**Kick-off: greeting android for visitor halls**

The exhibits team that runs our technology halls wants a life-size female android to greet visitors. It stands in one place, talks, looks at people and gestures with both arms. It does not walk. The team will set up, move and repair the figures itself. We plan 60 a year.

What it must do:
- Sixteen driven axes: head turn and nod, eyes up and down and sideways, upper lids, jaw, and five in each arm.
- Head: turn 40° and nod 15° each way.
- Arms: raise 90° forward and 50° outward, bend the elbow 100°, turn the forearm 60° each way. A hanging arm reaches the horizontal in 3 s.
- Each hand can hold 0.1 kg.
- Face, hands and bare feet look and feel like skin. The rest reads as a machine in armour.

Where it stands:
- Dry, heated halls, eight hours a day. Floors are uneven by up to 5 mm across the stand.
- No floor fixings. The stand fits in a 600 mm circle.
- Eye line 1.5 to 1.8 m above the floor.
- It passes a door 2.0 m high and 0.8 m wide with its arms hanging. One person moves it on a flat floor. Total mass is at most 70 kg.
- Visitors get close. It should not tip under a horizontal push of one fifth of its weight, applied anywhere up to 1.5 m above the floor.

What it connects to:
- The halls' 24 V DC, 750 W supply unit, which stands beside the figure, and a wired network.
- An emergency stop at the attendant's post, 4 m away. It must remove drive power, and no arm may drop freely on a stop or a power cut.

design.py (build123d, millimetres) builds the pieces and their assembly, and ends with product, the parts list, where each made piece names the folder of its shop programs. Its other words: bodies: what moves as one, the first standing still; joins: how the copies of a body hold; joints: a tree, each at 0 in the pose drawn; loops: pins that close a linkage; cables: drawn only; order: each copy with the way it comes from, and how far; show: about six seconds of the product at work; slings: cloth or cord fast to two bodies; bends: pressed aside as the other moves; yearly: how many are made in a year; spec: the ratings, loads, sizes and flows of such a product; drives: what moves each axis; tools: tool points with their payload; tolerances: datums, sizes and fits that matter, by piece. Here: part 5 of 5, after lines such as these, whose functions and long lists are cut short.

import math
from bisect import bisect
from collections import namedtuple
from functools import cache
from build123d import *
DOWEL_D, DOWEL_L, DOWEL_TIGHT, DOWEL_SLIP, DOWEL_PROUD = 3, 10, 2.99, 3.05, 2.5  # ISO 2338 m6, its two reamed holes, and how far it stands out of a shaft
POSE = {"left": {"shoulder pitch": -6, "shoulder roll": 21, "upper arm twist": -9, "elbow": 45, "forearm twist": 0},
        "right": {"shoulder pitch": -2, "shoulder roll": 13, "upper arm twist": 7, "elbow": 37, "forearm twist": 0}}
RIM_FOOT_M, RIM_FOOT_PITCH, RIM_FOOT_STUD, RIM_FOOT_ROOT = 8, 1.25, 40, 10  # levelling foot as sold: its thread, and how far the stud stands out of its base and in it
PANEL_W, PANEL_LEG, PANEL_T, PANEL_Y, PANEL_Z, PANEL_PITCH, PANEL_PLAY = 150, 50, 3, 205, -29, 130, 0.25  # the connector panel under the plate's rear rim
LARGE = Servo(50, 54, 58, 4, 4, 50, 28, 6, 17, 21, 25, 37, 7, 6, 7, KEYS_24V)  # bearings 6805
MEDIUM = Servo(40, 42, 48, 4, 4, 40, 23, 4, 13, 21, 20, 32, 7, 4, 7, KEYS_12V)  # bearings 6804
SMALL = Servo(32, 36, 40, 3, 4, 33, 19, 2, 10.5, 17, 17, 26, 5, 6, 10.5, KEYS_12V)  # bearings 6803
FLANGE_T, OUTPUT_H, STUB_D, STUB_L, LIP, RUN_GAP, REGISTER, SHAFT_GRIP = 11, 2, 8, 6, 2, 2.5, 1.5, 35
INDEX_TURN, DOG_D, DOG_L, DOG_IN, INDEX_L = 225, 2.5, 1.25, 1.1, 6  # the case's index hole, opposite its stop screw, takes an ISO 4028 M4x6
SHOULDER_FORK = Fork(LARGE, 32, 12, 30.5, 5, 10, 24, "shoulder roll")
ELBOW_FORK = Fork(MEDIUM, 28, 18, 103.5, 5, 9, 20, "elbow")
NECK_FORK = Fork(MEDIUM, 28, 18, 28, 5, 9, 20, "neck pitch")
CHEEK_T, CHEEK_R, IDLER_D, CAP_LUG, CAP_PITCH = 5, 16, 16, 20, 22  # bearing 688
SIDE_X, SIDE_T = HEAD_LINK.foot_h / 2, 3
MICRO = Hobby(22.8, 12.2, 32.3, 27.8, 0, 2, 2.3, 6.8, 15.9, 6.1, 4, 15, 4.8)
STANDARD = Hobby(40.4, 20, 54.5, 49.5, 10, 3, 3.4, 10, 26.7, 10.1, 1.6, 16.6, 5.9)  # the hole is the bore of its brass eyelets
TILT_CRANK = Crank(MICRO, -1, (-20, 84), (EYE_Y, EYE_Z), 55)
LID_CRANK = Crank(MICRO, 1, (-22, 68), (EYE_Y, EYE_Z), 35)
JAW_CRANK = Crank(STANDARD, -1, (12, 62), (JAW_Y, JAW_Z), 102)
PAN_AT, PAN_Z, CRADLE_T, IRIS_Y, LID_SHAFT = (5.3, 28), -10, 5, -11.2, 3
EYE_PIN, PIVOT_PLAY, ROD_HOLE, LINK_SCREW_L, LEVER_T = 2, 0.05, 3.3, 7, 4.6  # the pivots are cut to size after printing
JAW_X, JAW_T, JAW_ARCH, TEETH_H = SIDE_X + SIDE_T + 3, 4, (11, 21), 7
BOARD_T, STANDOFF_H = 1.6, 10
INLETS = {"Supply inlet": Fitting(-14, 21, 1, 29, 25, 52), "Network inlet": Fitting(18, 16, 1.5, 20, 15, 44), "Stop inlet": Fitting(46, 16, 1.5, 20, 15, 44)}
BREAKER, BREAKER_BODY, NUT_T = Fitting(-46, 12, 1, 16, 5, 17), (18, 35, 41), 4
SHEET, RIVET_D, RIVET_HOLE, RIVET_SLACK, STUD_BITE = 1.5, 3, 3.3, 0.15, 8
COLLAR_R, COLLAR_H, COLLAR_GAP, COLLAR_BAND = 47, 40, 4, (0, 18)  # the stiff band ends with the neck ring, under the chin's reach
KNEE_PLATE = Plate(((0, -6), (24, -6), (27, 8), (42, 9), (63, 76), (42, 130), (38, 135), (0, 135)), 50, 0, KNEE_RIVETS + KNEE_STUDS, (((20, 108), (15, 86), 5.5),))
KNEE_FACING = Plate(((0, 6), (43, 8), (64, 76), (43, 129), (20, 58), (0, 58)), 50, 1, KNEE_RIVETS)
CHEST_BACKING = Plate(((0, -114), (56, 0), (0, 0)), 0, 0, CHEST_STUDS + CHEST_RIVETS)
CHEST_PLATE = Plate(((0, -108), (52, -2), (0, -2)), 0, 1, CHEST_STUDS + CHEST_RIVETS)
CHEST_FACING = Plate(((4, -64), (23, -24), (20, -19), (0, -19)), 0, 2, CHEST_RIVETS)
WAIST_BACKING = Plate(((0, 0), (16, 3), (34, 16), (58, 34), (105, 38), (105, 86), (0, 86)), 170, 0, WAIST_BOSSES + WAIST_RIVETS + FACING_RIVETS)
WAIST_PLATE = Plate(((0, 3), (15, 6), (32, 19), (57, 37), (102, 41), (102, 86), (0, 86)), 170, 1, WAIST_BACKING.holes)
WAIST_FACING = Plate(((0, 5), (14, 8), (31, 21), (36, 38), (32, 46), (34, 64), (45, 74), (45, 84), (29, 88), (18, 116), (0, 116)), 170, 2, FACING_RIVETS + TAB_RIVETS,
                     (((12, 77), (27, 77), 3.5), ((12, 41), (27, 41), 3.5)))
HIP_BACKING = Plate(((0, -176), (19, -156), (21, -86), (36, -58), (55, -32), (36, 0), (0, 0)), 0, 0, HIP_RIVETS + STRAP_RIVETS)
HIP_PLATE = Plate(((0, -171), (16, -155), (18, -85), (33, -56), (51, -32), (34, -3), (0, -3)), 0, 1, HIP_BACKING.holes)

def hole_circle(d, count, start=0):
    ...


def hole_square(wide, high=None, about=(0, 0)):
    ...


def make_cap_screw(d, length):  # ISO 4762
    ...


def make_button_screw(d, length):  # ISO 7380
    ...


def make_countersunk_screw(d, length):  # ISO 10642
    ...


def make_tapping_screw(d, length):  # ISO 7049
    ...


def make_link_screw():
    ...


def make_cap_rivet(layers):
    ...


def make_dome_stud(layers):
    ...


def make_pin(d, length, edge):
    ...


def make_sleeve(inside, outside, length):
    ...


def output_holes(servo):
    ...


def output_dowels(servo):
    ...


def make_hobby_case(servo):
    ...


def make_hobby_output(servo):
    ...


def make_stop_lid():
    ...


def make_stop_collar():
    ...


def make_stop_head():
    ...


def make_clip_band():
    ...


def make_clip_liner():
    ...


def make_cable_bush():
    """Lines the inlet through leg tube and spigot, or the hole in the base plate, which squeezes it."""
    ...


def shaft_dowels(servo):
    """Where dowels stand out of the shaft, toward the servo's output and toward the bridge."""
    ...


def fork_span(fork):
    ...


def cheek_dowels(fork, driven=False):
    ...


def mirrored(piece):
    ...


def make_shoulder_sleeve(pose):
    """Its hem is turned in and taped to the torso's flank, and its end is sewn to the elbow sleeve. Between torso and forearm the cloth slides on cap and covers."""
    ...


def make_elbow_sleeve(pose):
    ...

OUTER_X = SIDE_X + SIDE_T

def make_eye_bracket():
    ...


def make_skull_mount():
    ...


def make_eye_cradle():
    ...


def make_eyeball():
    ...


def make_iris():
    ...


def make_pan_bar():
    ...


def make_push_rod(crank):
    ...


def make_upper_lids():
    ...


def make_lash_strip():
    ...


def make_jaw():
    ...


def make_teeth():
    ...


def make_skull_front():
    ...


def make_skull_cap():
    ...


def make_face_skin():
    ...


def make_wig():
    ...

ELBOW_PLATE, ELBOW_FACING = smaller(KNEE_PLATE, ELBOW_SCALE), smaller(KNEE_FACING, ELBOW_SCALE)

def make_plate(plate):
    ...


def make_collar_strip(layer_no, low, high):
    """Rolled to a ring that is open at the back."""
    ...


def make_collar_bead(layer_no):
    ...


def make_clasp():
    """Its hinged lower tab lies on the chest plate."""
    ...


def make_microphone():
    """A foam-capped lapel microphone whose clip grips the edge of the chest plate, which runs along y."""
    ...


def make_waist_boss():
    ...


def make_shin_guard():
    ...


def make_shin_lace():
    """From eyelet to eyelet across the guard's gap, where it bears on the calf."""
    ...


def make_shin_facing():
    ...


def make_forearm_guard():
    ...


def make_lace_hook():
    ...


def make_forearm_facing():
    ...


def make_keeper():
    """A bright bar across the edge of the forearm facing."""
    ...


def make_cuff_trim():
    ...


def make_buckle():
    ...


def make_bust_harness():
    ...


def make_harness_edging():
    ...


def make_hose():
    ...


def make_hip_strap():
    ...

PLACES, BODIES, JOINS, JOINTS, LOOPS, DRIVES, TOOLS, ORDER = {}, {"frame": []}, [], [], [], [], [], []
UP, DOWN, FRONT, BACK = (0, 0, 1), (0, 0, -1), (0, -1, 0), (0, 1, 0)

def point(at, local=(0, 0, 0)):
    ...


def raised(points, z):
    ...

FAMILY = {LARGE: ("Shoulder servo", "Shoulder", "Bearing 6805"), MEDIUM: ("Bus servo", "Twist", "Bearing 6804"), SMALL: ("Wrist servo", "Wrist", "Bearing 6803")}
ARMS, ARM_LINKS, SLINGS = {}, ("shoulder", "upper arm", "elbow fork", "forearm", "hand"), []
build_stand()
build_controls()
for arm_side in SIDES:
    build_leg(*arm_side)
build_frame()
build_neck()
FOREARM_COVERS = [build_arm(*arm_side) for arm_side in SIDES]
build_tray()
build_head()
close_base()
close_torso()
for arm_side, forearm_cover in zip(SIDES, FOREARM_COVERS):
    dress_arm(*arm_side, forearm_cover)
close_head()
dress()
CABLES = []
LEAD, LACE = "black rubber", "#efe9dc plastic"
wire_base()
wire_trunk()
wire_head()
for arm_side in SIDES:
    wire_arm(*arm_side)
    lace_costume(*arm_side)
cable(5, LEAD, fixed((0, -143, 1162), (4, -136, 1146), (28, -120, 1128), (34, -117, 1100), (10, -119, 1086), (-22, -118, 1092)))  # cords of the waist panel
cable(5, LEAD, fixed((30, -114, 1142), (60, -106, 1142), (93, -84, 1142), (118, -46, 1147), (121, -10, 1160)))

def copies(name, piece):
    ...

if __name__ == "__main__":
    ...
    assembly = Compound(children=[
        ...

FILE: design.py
        *copies("Emergency stop station lid", make_stop_lid()),  # Emergency stop station lid
        *copies("Emergency stop station collar", make_stop_collar()),  # Emergency stop station collar
        *copies("Emergency stop station head", make_stop_head()),  # Emergency stop station head
        *copies("Left shoulder sleeve", make_shoulder_sleeve(POSE["left"])),  # Left shoulder sleeve
        *copies("Right shoulder sleeve", mirrored(make_shoulder_sleeve(POSE["right"]))),  # Right shoulder sleeve
        *copies("Left elbow sleeve", make_elbow_sleeve(POSE["left"])),  # Left elbow sleeve
        *copies("Right elbow sleeve", mirrored(make_elbow_sleeve(POSE["right"]))),  # Right elbow sleeve
        *copies("Keeper", make_keeper()),  # Keeper
        *copies("Cuff trim", make_cuff_trim()),  # Cuff trim
        *copies("Strap buckle", make_buckle()),  # Strap buckle
        *copies("Cable bush", make_cable_bush()),  # Cable bush
        *copies("P-clip band", make_clip_band()),  # P-clip band
        *copies("P-clip liner", make_clip_liner()),  # P-clip liner
        *copies("Skull mount", make_skull_mount()),  # Skull mount
        *copies("Eye bracket", make_eye_bracket()),  # Eye bracket
        *copies("Eye cradle", make_eye_cradle()),  # Eye cradle
        *copies("Pan bar", make_pan_bar()),  # Pan bar
        *copies("Jaw", make_jaw()),  # Jaw
        *copies("Skull front", make_skull_front()),  # Skull front
        *copies("Skull cap", make_skull_cap()),  # Skull cap
        *copies("Tilt rod", make_push_rod(TILT_CRANK)),  # Tilt rod
        *copies("Lid rod", make_push_rod(LID_CRANK)),  # Lid rod
        *copies("Jaw rod", make_push_rod(JAW_CRANK)),  # Jaw rod
        *copies("Eyeball", make_eyeball()),  # Eyeball
        *copies("Upper lids", make_upper_lids()),  # Upper lids
        *copies("Teeth", make_teeth()),  # Teeth
        *copies("Face skin", make_face_skin()),  # Face skin
        *copies("Iris", make_iris()),  # Iris
        *copies("Lash strip", make_lash_strip()),  # Lash strip
        *copies("Wig", make_wig()),  # Wig
        *copies("Micro servo case", make_hobby_case(MICRO)),  # Micro servo case
        *copies("Micro servo output", make_hobby_output(MICRO)),  # Micro servo output
        *copies("Jaw servo case", make_hobby_case(STANDARD)),  # Jaw servo case
        *copies("Jaw servo output", make_hobby_output(STANDARD)),  # Jaw servo output
        *copies("Lid shaft", make_pin(LID_SHAFT, 28, 0.3)),  # Lid shaft
        *copies("Eye pin", make_pin(EYE_PIN, 20, 0.2)),  # Eye pin
        *copies("Link screw", make_link_screw()),  # Link screw
        *copies("Head spacer", make_sleeve(3, 6, 2 * SIDE_X)),  # Head spacer
        *copies("Jaw spacer", make_sleeve(3.2, 5, JAW_X - OUTER_X)),  # Jaw spacer
        *copies("Standoff M2.5x10", make_sleeve(2.5, 4.2, STANDOFF_H)),  # Standoff M2.5x10
        *copies("Standoff M3x10", make_sleeve(3, 4.2, STANDOFF_H)),  # Standoff M3x10
        *copies("Collar", make_collar_strip(0, 0, COLLAR_H)),  # Collar
        *copies("Collar band", make_collar_strip(1, *COLLAR_BAND)),  # Collar band
        *copies("Long collar bead", make_collar_bead(0)),  # Long collar bead
        *copies("Short collar bead", make_collar_bead(1)),  # Short collar bead
        *copies("Harness edging", make_harness_edging()),  # Harness edging
        *copies("Collar clasp", make_clasp()),  # Collar clasp
        *copies("Microphone", make_microphone()),  # Microphone
        *copies("Chest backing", make_plate(CHEST_BACKING)),  # Chest backing
        *copies("Chest plate", make_plate(CHEST_PLATE)),  # Chest plate
        *copies("Chest facing", make_plate(CHEST_FACING)),  # Chest facing
        *copies("Waist backing", make_plate(WAIST_BACKING)),  # Waist backing
        *copies("Waist plate", make_plate(WAIST_PLATE)),  # Waist plate
        *copies("Waist facing", make_plate(WAIST_FACING)),  # Waist facing
        *copies("Hip backing", make_plate(HIP_BACKING)),  # Hip backing
        *copies("Hip plate", make_plate(HIP_PLATE)),  # Hip plate
        *copies("Knee plate", make_plate(KNEE_PLATE)),  # Knee plate
        *copies("Knee facing", make_plate(KNEE_FACING)),  # Knee facing
        *copies("Elbow plate", make_plate(ELBOW_PLATE)),  # Elbow plate
        *copies("Elbow facing", make_plate(ELBOW_FACING)),  # Elbow facing
        *copies("Waist boss", make_waist_boss()),  # Waist boss
        *copies("Bust harness", make_bust_harness()),  # Bust harness
        *copies("Shin guard", make_shin_guard()),  # Shin guard
        *copies("Shin facing", make_shin_facing()),  # Shin facing
        *copies("Forearm guard", make_forearm_guard()),  # Forearm guard
        *copies("Forearm facing", make_forearm_facing()),  # Forearm facing
        *copies("Shin lace", make_shin_lace()),  # Shin lace
        *copies("Lace hook", make_lace_hook()),  # Lace hook
        *copies("Ribbed hose", make_hose()),  # Ribbed hose
        *copies("Hip strap", make_hip_strap()),  # Hip strap
        *copies("Short cap rivet", make_cap_rivet(1)),  # Short cap rivet
        *copies("Cap rivet", make_cap_rivet(2)),  # Cap rivet
        *copies("Long cap rivet", make_cap_rivet(3)),  # Long cap rivet
        *copies("Dome stud", make_dome_stud(1)),  # Dome stud
        *copies("Long dome stud", make_dome_stud(3)),  # Long dome stud
        *copies("Cap screw M2x5", make_cap_screw(2, 5)),  # Cap screw M2x5
        *copies("Cap screw M2.5x6", make_cap_screw(2.5, 6)),  # Cap screw M2.5x6
        *copies("Cap screw M3x12", make_cap_screw(3, 12)),  # Cap screw M3x12
        *copies("Cap screw M3x18", make_cap_screw(3, 18)),  # Cap screw M3x18
        *copies("Cap screw M3x25", make_cap_screw(3, 25)),  # Cap screw M3x25
        *copies("Cap screw M3x40", make_cap_screw(3, 40)),  # Cap screw M3x40
        *copies("Cap screw M4x18", make_cap_screw(4, 18)),  # Cap screw M4x18
        *copies("Cap screw M6x12", make_cap_screw(6, 12)),  # Cap screw M6x12
        *copies("Cap screw M8x20", make_cap_screw(8, 20)),  # Cap screw M8x20
        *copies("Stop screw M3x6", make_cap_screw(3, 6)),  # Stop screw M3x6
        *copies("Stop screw M4x35", make_cap_screw(4, 35)),  # Stop screw M4x35
        *copies("Button screw M3x6", make_button_screw(3, 6)),  # Button screw M3x6
        *copies("Button screw M3x8", make_button_screw(3, 8)),  # Button screw M3x8
        *copies("Button screw M3x10", make_button_screw(3, 10)),  # Button screw M3x10
        *copies("Button screw M4x12", make_button_screw(4, 12)),  # Button screw M4x12
        *copies("Countersunk screw M4x35", make_countersunk_screw(4, 35)),  # Countersunk screw M4x35
        *copies("Button screw M5x8", make_button_screw(5, 8)),  # Button screw M5x8
        *copies("Button screw M5x10", make_button_screw(5, 10)),  # Button screw M5x10
        *copies("Countersunk screw M8x16", make_countersunk_screw(8, 16)),  # Countersunk screw M8x16
        *copies("Tapping screw 2.2x9.5", make_tapping_screw(2.2, 9.5)),  # Tapping screw 2.2x9.5
        *copies("Tapping screw 2.9x9.5", make_tapping_screw(2.9, 9.5)),  # Tapping screw 2.9x9.5
        *copies("Tapping screw 2.9x13", make_tapping_screw(2.9, 13)),  # Tapping screw 2.9x13
        *copies("Tapping screw 2.9x32", make_tapping_screw(2.9, 32)),  # Tapping screw 2.9x32
        *copies("Tapping screw 2.9x45", make_tapping_screw(2.9, 45)),  # Tapping screw 2.9x45
    ])

STEEL, STRONG_STEEL, ALUMINIUM, SHEET_ALUMINIUM, NYLON = "mild steel S235", "structural steel S355", "aluminium 6061-T6", "aluminium 5052-H32", "PA12"
ARMOUR = "ABS"  # for the costume's glossy and mirror sheet
SOFT_ARMOUR = "leather"
COLLAR_FOAM = "foam"  # soft foam sheet with a glossy stretch face, about 0.3 MPa
SUIT, FLESH, WHITE, BLACK, RAW_NYLON, FRAME_PAINT = "#cfccd9 plastic", "#f2d2c8 plastic", "#f0f0f6 plastic", "#121216 plastic", "#e6dfcc plastic", "dark grey paint"
SHOULDER_SERVO = "geared brushless servo actuator 58 x 62, 24 V 50 W, 250:1, 12-bit absolute output encoder, RS-485 driver, 10 N m rated, 20 N m peak"
BUS_SERVO = "steel-geared bus servo actuator 48 x 50, 12 V 15 W, 300:1, magnetic output encoder, RS-485 driver, 4 N m rated, 8 N m peak"
WRIST_SERVO = "steel-geared bus servo actuator 40 x 44, 12 V 6 W, 300:1, magnetic output encoder, RS-485 driver, 1 N m rated, 2.5 N m peak"
MICRO_SERVO = "digital micro servo 20 g, steel gears 250:1, potentiometer, 6 V, 0.6 N m"
JAW_SERVO = "digital standard servo 60 g, metal gears, potentiometer, 6 V, 1.8 N m"
LEVELLING_FOOT = "levelling foot, fixed base M8 x 40, base 30, 100 kg"
P_CLIP = "P-clip 7 mm, band 12 wide, rubber-lined steel, M5"
STOP_STATION = "portable emergency stop box 68 x 68 with fitted M20 gland, 40 mm head, 2 NC"
SUPPLY_INLET = "circular power connector 21 mm, 2 pins, 30 A, panel socket with cable plug"
NETWORK_INLET = "circular connector M12 D, 4 crimp contacts, 4 A, panel socket with cable plug"
STOP_INLET = "circular connector M12 A, 4 crimp contacts, 4 A, panel socket with cable plug"
MAIN_SWITCH = "toggle switch with thermal circuit breaker, 20 A, 50 V DC"
JERSEY = "tubular four-way stretch jersey, cut to length and hemmed"


def made(folder, material, finish, **words):
    return {"folder": folder, "material": material, "finish": finish, **words}


def bought(name, *traits, **words):
    return {"bought": name, **dict(zip(("material", "finish", "grams"), traits)), **words}


def thread(male, d, pitch, start, end):
    return {"male": male, "d": d, "pitch": pitch, "from": list(start), "to": list(end)}


def tapped(d, holes, start, end):
    return [thread(False, d, {3: 0.5, 4: 0.7}[d], (x, y, start), (x, y, end)) for x, y in holes]


def panel_thread(male, fitting, start, end):
    return [thread(male, fitting.d, fitting.pitch, (0, 0, start), (0, 0, end))]


def case_threads(servo):
    return tapped(servo.screw, hole_circle(servo.circle, servo.screws), 0, 1 - FLANGE_T) + tapped(3, hole_square(servo.rear), -servo.length, 7 - servo.length)


def dowel_positions(places, zone):
    return {"features": [{"at": list(at), "position": zone} for at in places]}


def bridge_positions(fork, zone, place):
    """A round hole is held by its axis, a slot by its flanks."""
    ends, level = (1 - fork_span(fork) / 2, fork_span(fork) / 2 - 1), fork.thick - fork.screw_up
    (_, hole), (_, slot) = cheek_dowels(fork)
    sides = (DOWEL_SLIP / 2, -DOWEL_SLIP / 2)
    flanks = [[x, side, REGISTER + 1] for x, _ in output_dowels(fork.servo) for side in sides] + [[x, slot, level + side] for x in ends for side in sides]
    return {"features": [{"at": [x, hole, level], "position": zone} for x in ends] + [{"at": at, "place": place} for at in flanks]}


# Milled to this position, the holes of an elbow fork put its two axes 0.46 apart at worst; its cheeks swing 0.46 on their dowels, and the bearing floats 0.05.
MILLED, MILLED_FLANK, JIG_DRILLED = 0.02, 0.012, 0.06
TOLERANCES = {f"{name} {kind} cheek": dowel_positions(raised(cheek_dowels(fork, kind == "drive") + [(0, 0)] * (kind == "idler"), CHEEK_T / 2), MILLED)
              for name, fork in (("Shoulder", SHOULDER_FORK), ("Elbow", ELBOW_FORK), ("Neck", NECK_FORK)) for kind in ("drive", "idler")}
TOLERANCES |= {f"{FAMILY[servo][1]} shaft": dowel_positions([point(end, DOWN) for end in shaft_dowels(servo)], JIG_DRILLED) for servo in FAMILY}
TOLERANCES |= {name: bridge_positions(fork, MILLED, MILLED_FLANK) for name, fork in (("Shoulder bridge", SHOULDER_FORK), ("Fork bridge", ELBOW_FORK))}

SHOW = [
    {"move": {"left shoulder pitch": 50, "left shoulder roll": 8, "left elbow": 64, "left forearm twist": -60, "right shoulder pitch": 16, "right shoulder roll": 8,
              "right upper arm twist": -32, "right elbow": 58, "neck yaw": -15, "neck pitch": 3, "eye pan": -18}, "seconds": 2},
    {"move": {"left upper arm twist": 25, "jaw": 10, "eye tilt": -8}, "seconds": 0.7},
    {"move": {"left upper arm twist": -12, "jaw": 0, "lids": 36}, "seconds": 0.7},
    {"move": {"left upper arm twist": 22, "jaw": 10, "lids": 0, "neck yaw": 0, "neck pitch": 6, "eye tilt": 8}, "seconds": 0.7},
    {"move": {"right shoulder roll": 26, "right upper arm twist": 25, "right elbow": 38, "right forearm twist": 55, "neck yaw": 12, "neck pitch": 3, "eye pan": 18, "jaw": 0}, "seconds": 1.2},
    {"move": {axis["joint"]: 0 for axis in DRIVES}, "seconds": 1.7}]

product = {
    "name": "Exhibition android, a standing humanoid show robot",
    "yearly": 60,
    "pieces": {
        "Base plate": made("base_plate", STEEL, "#a3a2ae paint"),
        "Levelling castor": bought("levelling castor 40F, plate 55 x 55, 50 kg, pad down", "aluminium", "#e4e0d2 paint", 380),
        "Foot boss": made("foot_boss", STEEL, "#a3a2ae paint"),
        "Counterweight": made("counterweight", STEEL, "#a3a2ae paint"),
        "Levelling foot stud": bought(LEVELLING_FOOT, "steel", "zinc steel", 17, threads=[thread(True, RIM_FOOT_M, RIM_FOOT_PITCH, (0, 0, 0), (0, 0, RIM_FOOT_STUD))]),
        "Levelling foot base": bought(LEVELLING_FOOT, "PA6", "black plastic", 3.7),
        "Lock nut M8": bought("ISO4032 M8"),
        "Sole plate": made("sole_plate", STEEL, "zinc steel"),
        "Spigot": made("spigot", STRONG_STEEL, "zinc steel"),
        "Leg tube": made("leg_tube", STEEL, "zinc steel"),
        "Hip flange": made("hip_flange", STEEL, "zinc steel"),
        "Pelvis plate": made("pelvis_plate", STEEL, FRAME_PAINT),
        "Spine": made("spine", STEEL, FRAME_PAINT),
        "Shoulder beam": made("shoulder_beam", STRONG_STEEL, FRAME_PAINT),
        "Neck post": made("neck_post", STEEL, FRAME_PAINT),
        "Neck plate": made("neck_plate", STEEL, FRAME_PAINT),
        "Left leg padding": made("left_leg_padding", "foam", "#e3d59a plastic"),
        "Left leg skin": made("left_leg_skin", "silicone", SUIT),
        "Left foot": made("left_foot", "silicone", FLESH),
        "Left hand": made("left_hand", "silicone", FLESH),
        "Left palm": made("left_palm", NYLON, RAW_NYLON),
        "Left deltoid cover front": made("left_deltoid_cover_front", NYLON, SUIT),
        "Left deltoid cover back": made("left_deltoid_cover_back", NYLON, SUIT),
        "Left side plate": made("left_side_plate", SHEET_ALUMINIUM, "aluminium"),
        "Left calf facing": made("left_calf_facing", NYLON, BLACK, flexible=True),
        "Left cup trim": made("left_cup_trim", NYLON, "#b9bcc6 paint"),
        "Left harness strap": made("left_harness_strap", "resin", "clear"),
        "Right leg padding": made("right_leg_padding", "foam", "#e3d59a plastic"),
        "Right leg skin": made("right_leg_skin", "silicone", SUIT),
        "Right foot": made("right_foot", "silicone", FLESH),
        "Right hand": made("right_hand", "silicone", FLESH),
        "Right palm": made("right_palm", NYLON, RAW_NYLON),
        "Right deltoid cover front": made("right_deltoid_cover_front", NYLON, SUIT),
        "Right deltoid cover back": made("right_deltoid_cover_back", NYLON, SUIT),
        "Right side plate": made("right_side_plate", SHEET_ALUMINIUM, "aluminium"),
        "Right calf facing": made("right_calf_facing", NYLON, BLACK, flexible=True),
        "Right cup trim": made("right_cup_trim", NYLON, "#b9bcc6 paint"),
        "Right harness strap": made("right_harness_strap", "resin", "clear"),
        "Foot core": made("foot_core", NYLON, RAW_NYLON),
        "Finger wire": made("finger_wire", "copper", "copper"),
        "Shoulder servo case": bought(SHOULDER_SERVO, "aluminium", "black paint", 440, threads=case_threads(LARGE)),
        "Shoulder servo output": bought(SHOULDER_SERVO, "steel", "steel", 35, threads=tapped(3, output_holes(LARGE), OUTPUT_H, OUTPUT_H - 7)),
        "Shoulder housing": made("shoulder_housing", ALUMINIUM, "aluminium"),
        "Shoulder bearing spacer": made("shoulder_bearing_spacer", ALUMINIUM, "aluminium"),
        "Shoulder shaft": made("shoulder_shaft", "stainless steel 303", "stainless steel"),
        "Bearing 6805 outer ring": bought("BEARING 6805"),
        "Bearing 6805 inner ring": bought("BEARING 6805"),
        "Bus servo case": bought(BUS_SERVO, "aluminium", "black paint", 205, threads=case_threads(MEDIUM)),
        "Bus servo output": bought(BUS_SERVO, "steel", "steel", 22, threads=tapped(3, output_holes(MEDIUM), OUTPUT_H, OUTPUT_H - 7)),
        "Twist housing": made("twist_housing", ALUMINIUM, "aluminium"),
        "Twist bearing spacer": made("twist_bearing_spacer", ALUMINIUM, "aluminium"),
        "Twist shaft": made("twist_shaft", "stainless steel 303", "stainless steel"),
        "Bearing 6804 outer ring": bought("BEARING 6804"),
        "Bearing 6804 inner ring": bought("BEARING 6804"),
        "Wrist servo case": bought(WRIST_SERVO, "aluminium", "black paint", 105, threads=case_threads(SMALL)),
        "Wrist servo output": bought(WRIST_SERVO, "steel", "steel", 15, threads=tapped(3, output_holes(SMALL), OUTPUT_H, OUTPUT_H - 7)),
        "Wrist housing": made("wrist_housing", ALUMINIUM, "aluminium"),
        "Wrist bearing spacer": made("wrist_bearing_spacer", ALUMINIUM, "aluminium"),
        "Wrist shaft": made("wrist_shaft", ALUMINIUM, "aluminium"),
        "Bearing 6803 outer ring": bought("BEARING 6803"),
        "Bearing 6803 inner ring": bought("BEARING 6803"),
        "Bearing 688 outer ring": bought("BEARING 688"),
        "Bearing 623 outer ring": bought("BEARING 623"),
        "Bearing 688 inner ring": bought("BEARING 688"),
        "Bearing 623 inner ring": bought("BEARING 623"),
        "Shoulder bridge": made("shoulder_bridge", ALUMINIUM, "aluminium"),
        "Fork bridge": made("fork_bridge", ALUMINIUM, "aluminium"),
        "Shoulder drive cheek": made("shoulder_drive_cheek", ALUMINIUM, "aluminium"),
        "Shoulder idler cheek": made("shoulder_idler_cheek", ALUMINIUM, "aluminium"),
        "Elbow drive cheek": made("elbow_drive_cheek", ALUMINIUM, "aluminium"),
        "Elbow idler cheek": made("elbow_idler_cheek", ALUMINIUM, "aluminium"),
        "Neck drive cheek": made("neck_drive_cheek", ALUMINIUM, "aluminium"),
        "Neck idler cheek": made("neck_idler_cheek", ALUMINIUM, "aluminium"),
        "Upper arm link": made("upper_arm_link", ALUMINIUM, "aluminium"),
        "Forearm link": made("forearm_link", ALUMINIUM, "aluminium"),
        "Head link": made("head_link", ALUMINIUM, "aluminium"),
        "Cover ring": made("cover_ring", ALUMINIUM, "aluminium"),
        "Wrist tube": made("wrist_tube", ALUMINIUM, "aluminium"),
        "Shoulder cap": made("shoulder_cap", NYLON, SUIT),
        "Biceps cover front": made("biceps_cover_front", NYLON, SUIT),
        "Biceps cover back": made("biceps_cover_back", NYLON, SUIT),
        "Forearm cover front": made("forearm_cover_front", NYLON, SUIT),
        "Forearm cover back": made("forearm_cover_back", NYLON, SUIT),
        "Chest shell": made("chest_shell", NYLON, SUIT),
        "Left bust cap": made("left_bust_cap", NYLON, SUIT),
        "Right bust cap": made("right_bust_cap", NYLON, SUIT),
        "Back shell": made("back_shell", NYLON, SUIT),
        "Tray": made("tray", SHEET_ALUMINIUM, "aluminium"),
        "Power board": made("power_board", "FR4", "green plastic"),
        "Face board": made("face_board", "FR4", "green plastic"),
        "Computer": bought("single-board computer 85 x 56 with heat sink, wireless and sound in and out, 5 V 8 W", "FR4", "green plastic", 75),
        "Amplifier": bought("class D amplifier module, 5 V 3 W", "FR4", "blue plastic", 14),
        "Converter 12 V": bought("potted DC-DC converter 24 V to 12 V, 20 A", "aluminium", "aluminium", 300),
        "Converter 6 V": bought("potted DC-DC converter 24 V to 6 V, 10 A", "aluminium", "aluminium", 110),
        "Converter 5 V": bought("potted DC-DC converter 24 V to 5 V, 5 A", "aluminium", "aluminium", 60),
        "Loudspeaker": bought("full-range loudspeaker 52 mm, 4 ohm, 5 W", "steel", "black paint", 125),
        "Shoulder inner spacer": made("shoulder_inner_spacer", ALUMINIUM, "aluminium"),
        "Twist inner spacer": made("twist_inner_spacer", ALUMINIUM, "aluminium"),
        "Wrist inner spacer": made("wrist_inner_spacer", ALUMINIUM, "aluminium"),
        "Shoulder servo spacer": made("shoulder_servo_spacer", ALUMINIUM, "aluminium"),
        "Bus servo spacer": made("bus_servo_spacer", ALUMINIUM, "aluminium"),
        "Dowel": bought("ISO2338 3x10"),
        "Index screw": bought("dog-point set screw ISO 4028 M4 x 6", "steel", "blackened steel", 0.4, threads=[thread(True, 4, 0.7, (0, 0, INDEX_L), (0, 0, DOG_L))]),
        "Shoulder plug": bought("latching right-angle servo plug, one key for 24 V, 2 power contacts 15 A and 2 signal contacts", "PA6", "red plastic", 2),
        "Bus plug": bought("latching right-angle servo plug, two keys for 12 V, 2 power contacts 15 A and 2 signal contacts", "PA6", "black plastic", 2),
        "Cable tie": bought("cable tie 4.8 x 200", "PA6", "black plastic", 1.2, flexible=True),
        "Twist tie": bought("cable tie 4.8 x 200", "PA6", "black plastic", 1, flexible=True),
        "Shoulder tie": bought("cable tie 2.5 x 100", "PA6", "black plastic", 0.2, flexible=True),
        "Elbow tie": bought("cable tie 2.5 x 100", "PA6", "black plastic", 0.2, flexible=True),
        "Neck tie": bought("cable tie 2.5 x 100", "PA6", "black plastic", 0.2, flexible=True),
        "Cable guide": made("cable_guide", NYLON, RAW_NYLON),
        "Connector panel": made("connector_panel", ALUMINIUM, "aluminium"),
        "Terminal cover": made("terminal_cover", NYLON, RAW_NYLON),
        "Supply inlet socket": bought(SUPPLY_INLET, "PA6", "black plastic", 14, threads=panel_thread(True, INLETS["Supply inlet"], 0, -14)),
        "Supply inlet nut": bought(SUPPLY_INLET, "PA6", "black plastic", 4, threads=panel_thread(False, INLETS["Supply inlet"], 0, NUT_T)),
        "Supply inlet plug": bought(SUPPLY_INLET, "PA6", "black plastic", 26),
        "Network inlet socket": bought(NETWORK_INLET, "brass", "chrome", 12, threads=panel_thread(True, INLETS["Network inlet"], 0, -14)),
        "Network inlet nut": bought(NETWORK_INLET, "brass", "chrome", 4, threads=panel_thread(False, INLETS["Network inlet"], 0, NUT_T)),
        "Network inlet plug": bought(NETWORK_INLET, "PA6", "black plastic", 18),
        "Stop inlet socket": bought(STOP_INLET, "brass", "chrome", 12, threads=panel_thread(True, INLETS["Stop inlet"], 0, -14)),
        "Stop inlet nut": bought(STOP_INLET, "brass", "chrome", 4, threads=panel_thread(False, INLETS["Stop inlet"], 0, NUT_T)),
        "Stop inlet plug": bought(STOP_INLET, "PA6", "black plastic", 18),
        "Main switch": bought(MAIN_SWITCH, "bakelite", "black plastic", 45, threads=panel_thread(True, BREAKER, -PANEL_T, 8)),
        "Main switch nut": bought(MAIN_SWITCH, "brass", "chrome", 3, threads=panel_thread(False, BREAKER, 0, NUT_T)),
        "Emergency stop station base": bought(STOP_STATION, "ABS", "grey plastic", 71),
        "Emergency stop station lid": bought(STOP_STATION, "ABS", "yellow plastic", 40),
        "Emergency stop station collar": bought(STOP_STATION, "PA6", "black plastic", 14),
        "Emergency stop station head": bought(STOP_STATION, "PA6", "red plastic", 14),
        "Left shoulder sleeve": bought(JERSEY, "fabric", SUIT, 19, flexible=True),
        "Right shoulder sleeve": bought(JERSEY, "fabric", SUIT, 19, flexible=True),
        "Left elbow sleeve": bought(JERSEY, "fabric", SUIT, 9, flexible=True),
        "Right elbow sleeve": bought(JERSEY, "fabric", SUIT, 9, flexible=True),
        "Keeper": bought("costume bar plate 20 x 9, to rivet", "brass", "chrome", 2),
        "Cuff trim": bought("self-adhesive chrome trim strip 6 mm, cut to length", "PVC", "chrome", 1, flexible=True),
        "Strap buckle": bought("flat slide buckle 22 x 13", "brass", "chrome", 2.5),
        "Cable bush": bought("push-in rubber grommet with flange, 16 x 12 x 10", "rubber", "black rubber", 1.5),
        "P-clip band": bought(P_CLIP, "zinc steel", "zinc steel", 4.7),
        "P-clip liner": bought(P_CLIP, "rubber", "black rubber", 0.8, flexible=True),
        "Skull mount": made("skull_mount", NYLON, RAW_NYLON),
        "Eye bracket": made("eye_bracket", NYLON, RAW_NYLON),
        "Eye cradle": made("eye_cradle", NYLON, RAW_NYLON),
        "Pan bar": made("pan_bar", NYLON, RAW_NYLON),
        "Jaw": made("jaw", NYLON, RAW_NYLON),
        "Skull front": made("skull_front", NYLON, RAW_NYLON),
        "Skull cap": made("skull_cap", NYLON, FLESH),
        "Tilt rod": made("tilt_rod", NYLON, RAW_NYLON),
        "Lid rod": made("lid_rod", NYLON, RAW_NYLON),
        "Jaw rod": made("jaw_rod", NYLON, RAW_NYLON),
        "Eyeball": made("eyeball", "resin", "white plastic"),
        "Upper lids": made("upper_lids", NYLON, FLESH),
        "Teeth": made("teeth", "resin", "white plastic"),
        "Face skin": made("face_skin", "silicone", FLESH),
        "Iris": bought("acrylic iris cabochon 13 mm, dark brown", "acrylic", "#2e1c20 plastic", 0.2),
        "Lash strip": bought("strip of false eyelashes 24 mm", "fabric", "black plastic", 0.1, flexible=True),
        "Wig": bought("long straight wig with fringe, silver-blonde fibre on a stretch cap", "fabric", "#d6c6b4 paint", 320, flexible=True),
        "Micro servo case": bought(MICRO_SERVO, "PA6-GF30", "black plastic", 19),
        "Micro servo output": bought(MICRO_SERVO, "acetal (POM)", "white plastic", 1.5),
        "Jaw servo case": bought(JAW_SERVO, "PA6-GF30", "black plastic", 58),
        "Jaw servo output": bought(JAW_SERVO, "acetal (POM)", "white plastic", 3),
        "Lid shaft": bought("ISO2338 3x28"),
        "Eye pin": bought("ISO2338 2x20"),
        "Link screw": bought("thread-forming shoulder screw 2 x 4, shoulder 3 x 3", "stainless steel", "stainless steel", 0.5, threads=[thread(True, 2, -0.8, (0, 0, -3), (0, 0, -LINK_SCREW_L))]),

        "Head spacer": bought("round spacer 6 x 45, tapped M3", "aluminium", "aluminium", 3, threads=tapped(3, [(0, 0)], 0, 2 * SIDE_X)),
        "Jaw spacer": bought("spacer sleeve 3.2 x 5 x 3", "brass", "brass", 0.3),
        "Standoff M2.5x10": bought("STANDOFF M2.5x10"),
        "Standoff M3x10": bought("STANDOFF M3x10"),
        "Collar": made("collar", COLLAR_FOAM, WHITE, flexible=True),
        "Collar band": made("collar_band", SOFT_ARMOUR, WHITE, flexible=True),
        "Long collar bead": bought("self-adhesive half-round chrome bead 2.4 mm, 274 long", "PVC", "chrome", 1, flexible=True),
        "Short collar bead": bought("self-adhesive half-round chrome bead 2.4 mm, 132 long", "PVC", "chrome", 0.5, flexible=True),
        "Harness edging": bought("self-adhesive chrome trim strip 4 mm, cut to length", "PVC", "chrome", 2, flexible=True),
        "Collar clasp": bought("hinged costume clasp 13 x 40", "brass", "brass", 7),
        "Microphone": bought("clip-on electret microphone with foam cap, 3 V", "ABS", "black rubber", 9),
        "Chest backing": made("chest_backing", ARMOUR, "chrome"),
        "Chest plate": made("chest_plate", ARMOUR, WHITE),
        "Chest facing": made("chest_facing", ARMOUR, BLACK),
        "Waist backing": made("waist_backing", ARMOUR, "chrome"),
        "Waist plate": made("waist_plate", ARMOUR, WHITE),
        "Waist facing": made("waist_facing", ARMOUR, BLACK),
        "Hip backing": made("hip_backing", ARMOUR, "chrome"),
        "Hip plate": made("hip_plate", ARMOUR, WHITE),
        "Knee plate": made("knee_plate", ARMOUR, WHITE),
        "Knee facing": made("knee_facing", ARMOUR, BLACK),
        "Elbow plate": made("elbow_plate", ARMOUR, WHITE),
        "Elbow facing": made("elbow_facing", ARMOUR, BLACK),
        "Waist boss": made("waist_boss", NYLON, BLACK),
        "Bust harness": made("bust_harness", NYLON, WHITE, flexible=True),
        "Shin guard": made("shin_guard", NYLON, WHITE, flexible=True),
        "Shin facing": made("shin_facing", NYLON, BLACK, flexible=True),
        "Forearm guard": made("forearm_guard", NYLON, WHITE, flexible=True),
        "Forearm facing": made("forearm_facing", NYLON, BLACK, flexible=True),
        "Shin lace": bought("round lace cord 2 mm, cut to length", "fabric", LACE, 2, flexible=True),
        "Lace hook": bought("boot lace hook 9 x 13, to rivet", "brass", "chrome", 1.3),
        "Ribbed hose": bought("corrugated conduit 12 mm, cut to length", "PA6", BLACK, 4),
        "Hip strap": bought("leather strap 12 mm with two buckles and end links", "leather", WHITE, 28, flexible=True),
        "Short cap rivet": bought("domed cap rivet 8 mm, grips 1.5", "brass", "chrome", 0.6, set=True),
        "Cap rivet": bought("domed cap rivet 8 mm, grips 3", "brass", "chrome", 0.6, set=True),
        "Long cap rivet": bought("domed cap rivet 8 mm, grips 4.5", "brass", "chrome", 0.6, set=True),
        "Dome stud": bought("dome-head thread-forming screw 2.9 x 9.5, head 8", "steel", "chrome", 1, threads=[thread(True, 2.9, -1.3, (0, 0, 0), (0, 0, -STUD_BITE - SHEET))]),
        "Long dome stud": bought("dome-head thread-forming screw 2.9 x 12.5, head 8", "steel", "chrome", 1, threads=[thread(True, 2.9, -1.3, (0, 0, 0), (0, 0, -STUD_BITE - 3 * SHEET))]),
        "Cap screw M2x5": bought("ISO4762 M2x5"),
        "Cap screw M2.5x6": bought("ISO4762 M2.5x6"),
        "Cap screw M3x12": bought("ISO4762 M3x12"),
        "Cap screw M3x18": bought("ISO4762 M3x18"),
        "Cap screw M3x25": bought("ISO4762 M3x25"),
        "Cap screw M3x40": bought("ISO4762 M3x40"),
        "Cap screw M4x18": bought("ISO4762 M4x18"),
        "Cap screw M6x12": bought("ISO4762 M6x12"),
        "Cap screw M8x20": bought("ISO4762 M8x20"),
        "Stop screw M3x6": bought("ISO4762 M3x6"),
        "Stop screw M4x35": bought("ISO4762 M4x35"),
        "Button screw M3x6": bought("ISO7380 M3x6"),
        "Button screw M3x8": bought("ISO7380 M3x8"),
        "Button screw M3x10": bought("ISO7380 M3x10"),
        "Button screw M4x12": bought("ISO7380 M4x12"),
        "Countersunk screw M4x35": bought("ISO10642 M4x35"),
        "Button screw M5x8": bought("ISO7380 M5x8"),
        "Button screw M5x10": bought("ISO7380 M5x10"),
        "Countersunk screw M8x16": bought("ISO10642 M8x16"),
        "Tapping screw 2.2x9.5": bought("TAPPING 2.2x9.5"),
        "Tapping screw 2.9x9.5": bought("TAPPING 2.9x9.5"),
        "Tapping screw 2.9x13": bought("TAPPING 2.9x13"),
        "Tapping screw 2.9x32": bought("TAPPING 2.9x32"),
        "Tapping screw 2.9x45": bought("TAPPING 2.9x45"),
    },
    "bodies": BODIES,
    "joins": JOINS,
    "joints": JOINTS,
    "loops": LOOPS,
    "drives": DRIVES,
    "tools": TOOLS,
    "slings": SLINGS,
    "tolerances": TOLERANCES,
    # The skin is not only pressed aside: it is buttoned to the jaw, which carries chin and lower lip 13 down, and the cheeks stretch by a quarter
    # Past 7 degrees of nod the padded chin folds the single ply of foam down, with under 1 N; at the hard stop it still clears band, bead and clasp
    "bends": [["Wig-1", "Back shell-1"], ["Face skin-1", "Jaw-1"], ["Face skin-1", "Teeth-1"], ["Lash strip-1", "Face skin-1"], ["Lash strip-2", "Face skin-1"],
              ["Collar-1", "Face skin-1"], ["Long collar bead-2", "Face skin-1"]],
    # Currents are at rated / peak torque.
    # 24 V, 14.6 / 29 A: from a 750 W (31 A) supply by the base's 30 A inlet and 20 A breaker switch, up the right leg (2 x 2.5 mm2 silicone, XT60) to the board's 20 A blade fuse.
    #   Both carry the peak for its second or less, and open on the supply's limit. A 2 A fuse takes off the stop circuit (0.5 A fuse), bus master and 5 V converter.
    # 24 V switched, 14 / 28.4 A: behind two 40 A relays in series, each held by its own contact of the stop station (left leg). It feeds every drive.
    #   It comes up through 2.8 ohm (9 A for 3 ms) and a slow 1 A fuse, which a third relay then bridges; the servos stay off until the computer, which senses the rail, is told to start.
    #   No servo has a holding brake. On a stop or a power cut the second relay shorts the rail through 2.2 ohm, and the shoulder motors let the arms sink as generators.
    #   Shoulder pitch and roll servos, 2 / 4 A each: a lead for each side (2 x 0.75 mm2 and the RS-485 pair), 8.5 A plug, 8 A fuse; red servo plugs with their own key.
    # 12 V, 8.5 / 17.5 A: 20 A converter on the switched rail. Each joint servo holds its own driver and output encoder, and answers on the RS-485 pair.
    #   Twist and elbow servos 1.25 / 2.5 A each, wrist servo 0.5 / 1.25 A: a second lead for each side, with its own return (0.75, then 0.5 mm2), 8.5 A plug, 7 A fuse.
    #   Neck yaw and pitch servos, 1.25 / 2.5 A each: a lead (0.34 mm2), 3 A plug and 3 A fuse each.
    # 6 V, 4.7 / 9.5 A: 10 A converter on the switched rail; 4 x 0.5 mm2 on doubled pins to the face board.
    #   Its four pulse outputs drive the eye tilt, eye pan, lid (0.8 / 2.4 A) and jaw (2.3 A stalled) servos, with a 3 A plug and fuse each; its logic has a 0.5 A fuse.
    # 5 V, 2.2 A: 5 A converter ahead of the relays. Computer 1.6 A on a 2.5 A fuse (network cable in the left leg, microphone), amplifier 0.6 A on a 1 A fuse (loudspeaker).
    "cables": CABLES,
    "order": ORDER,
    "show": SHOW,
    "spec": {"grams": 53500, "volts": 24, "watts": 750},
}
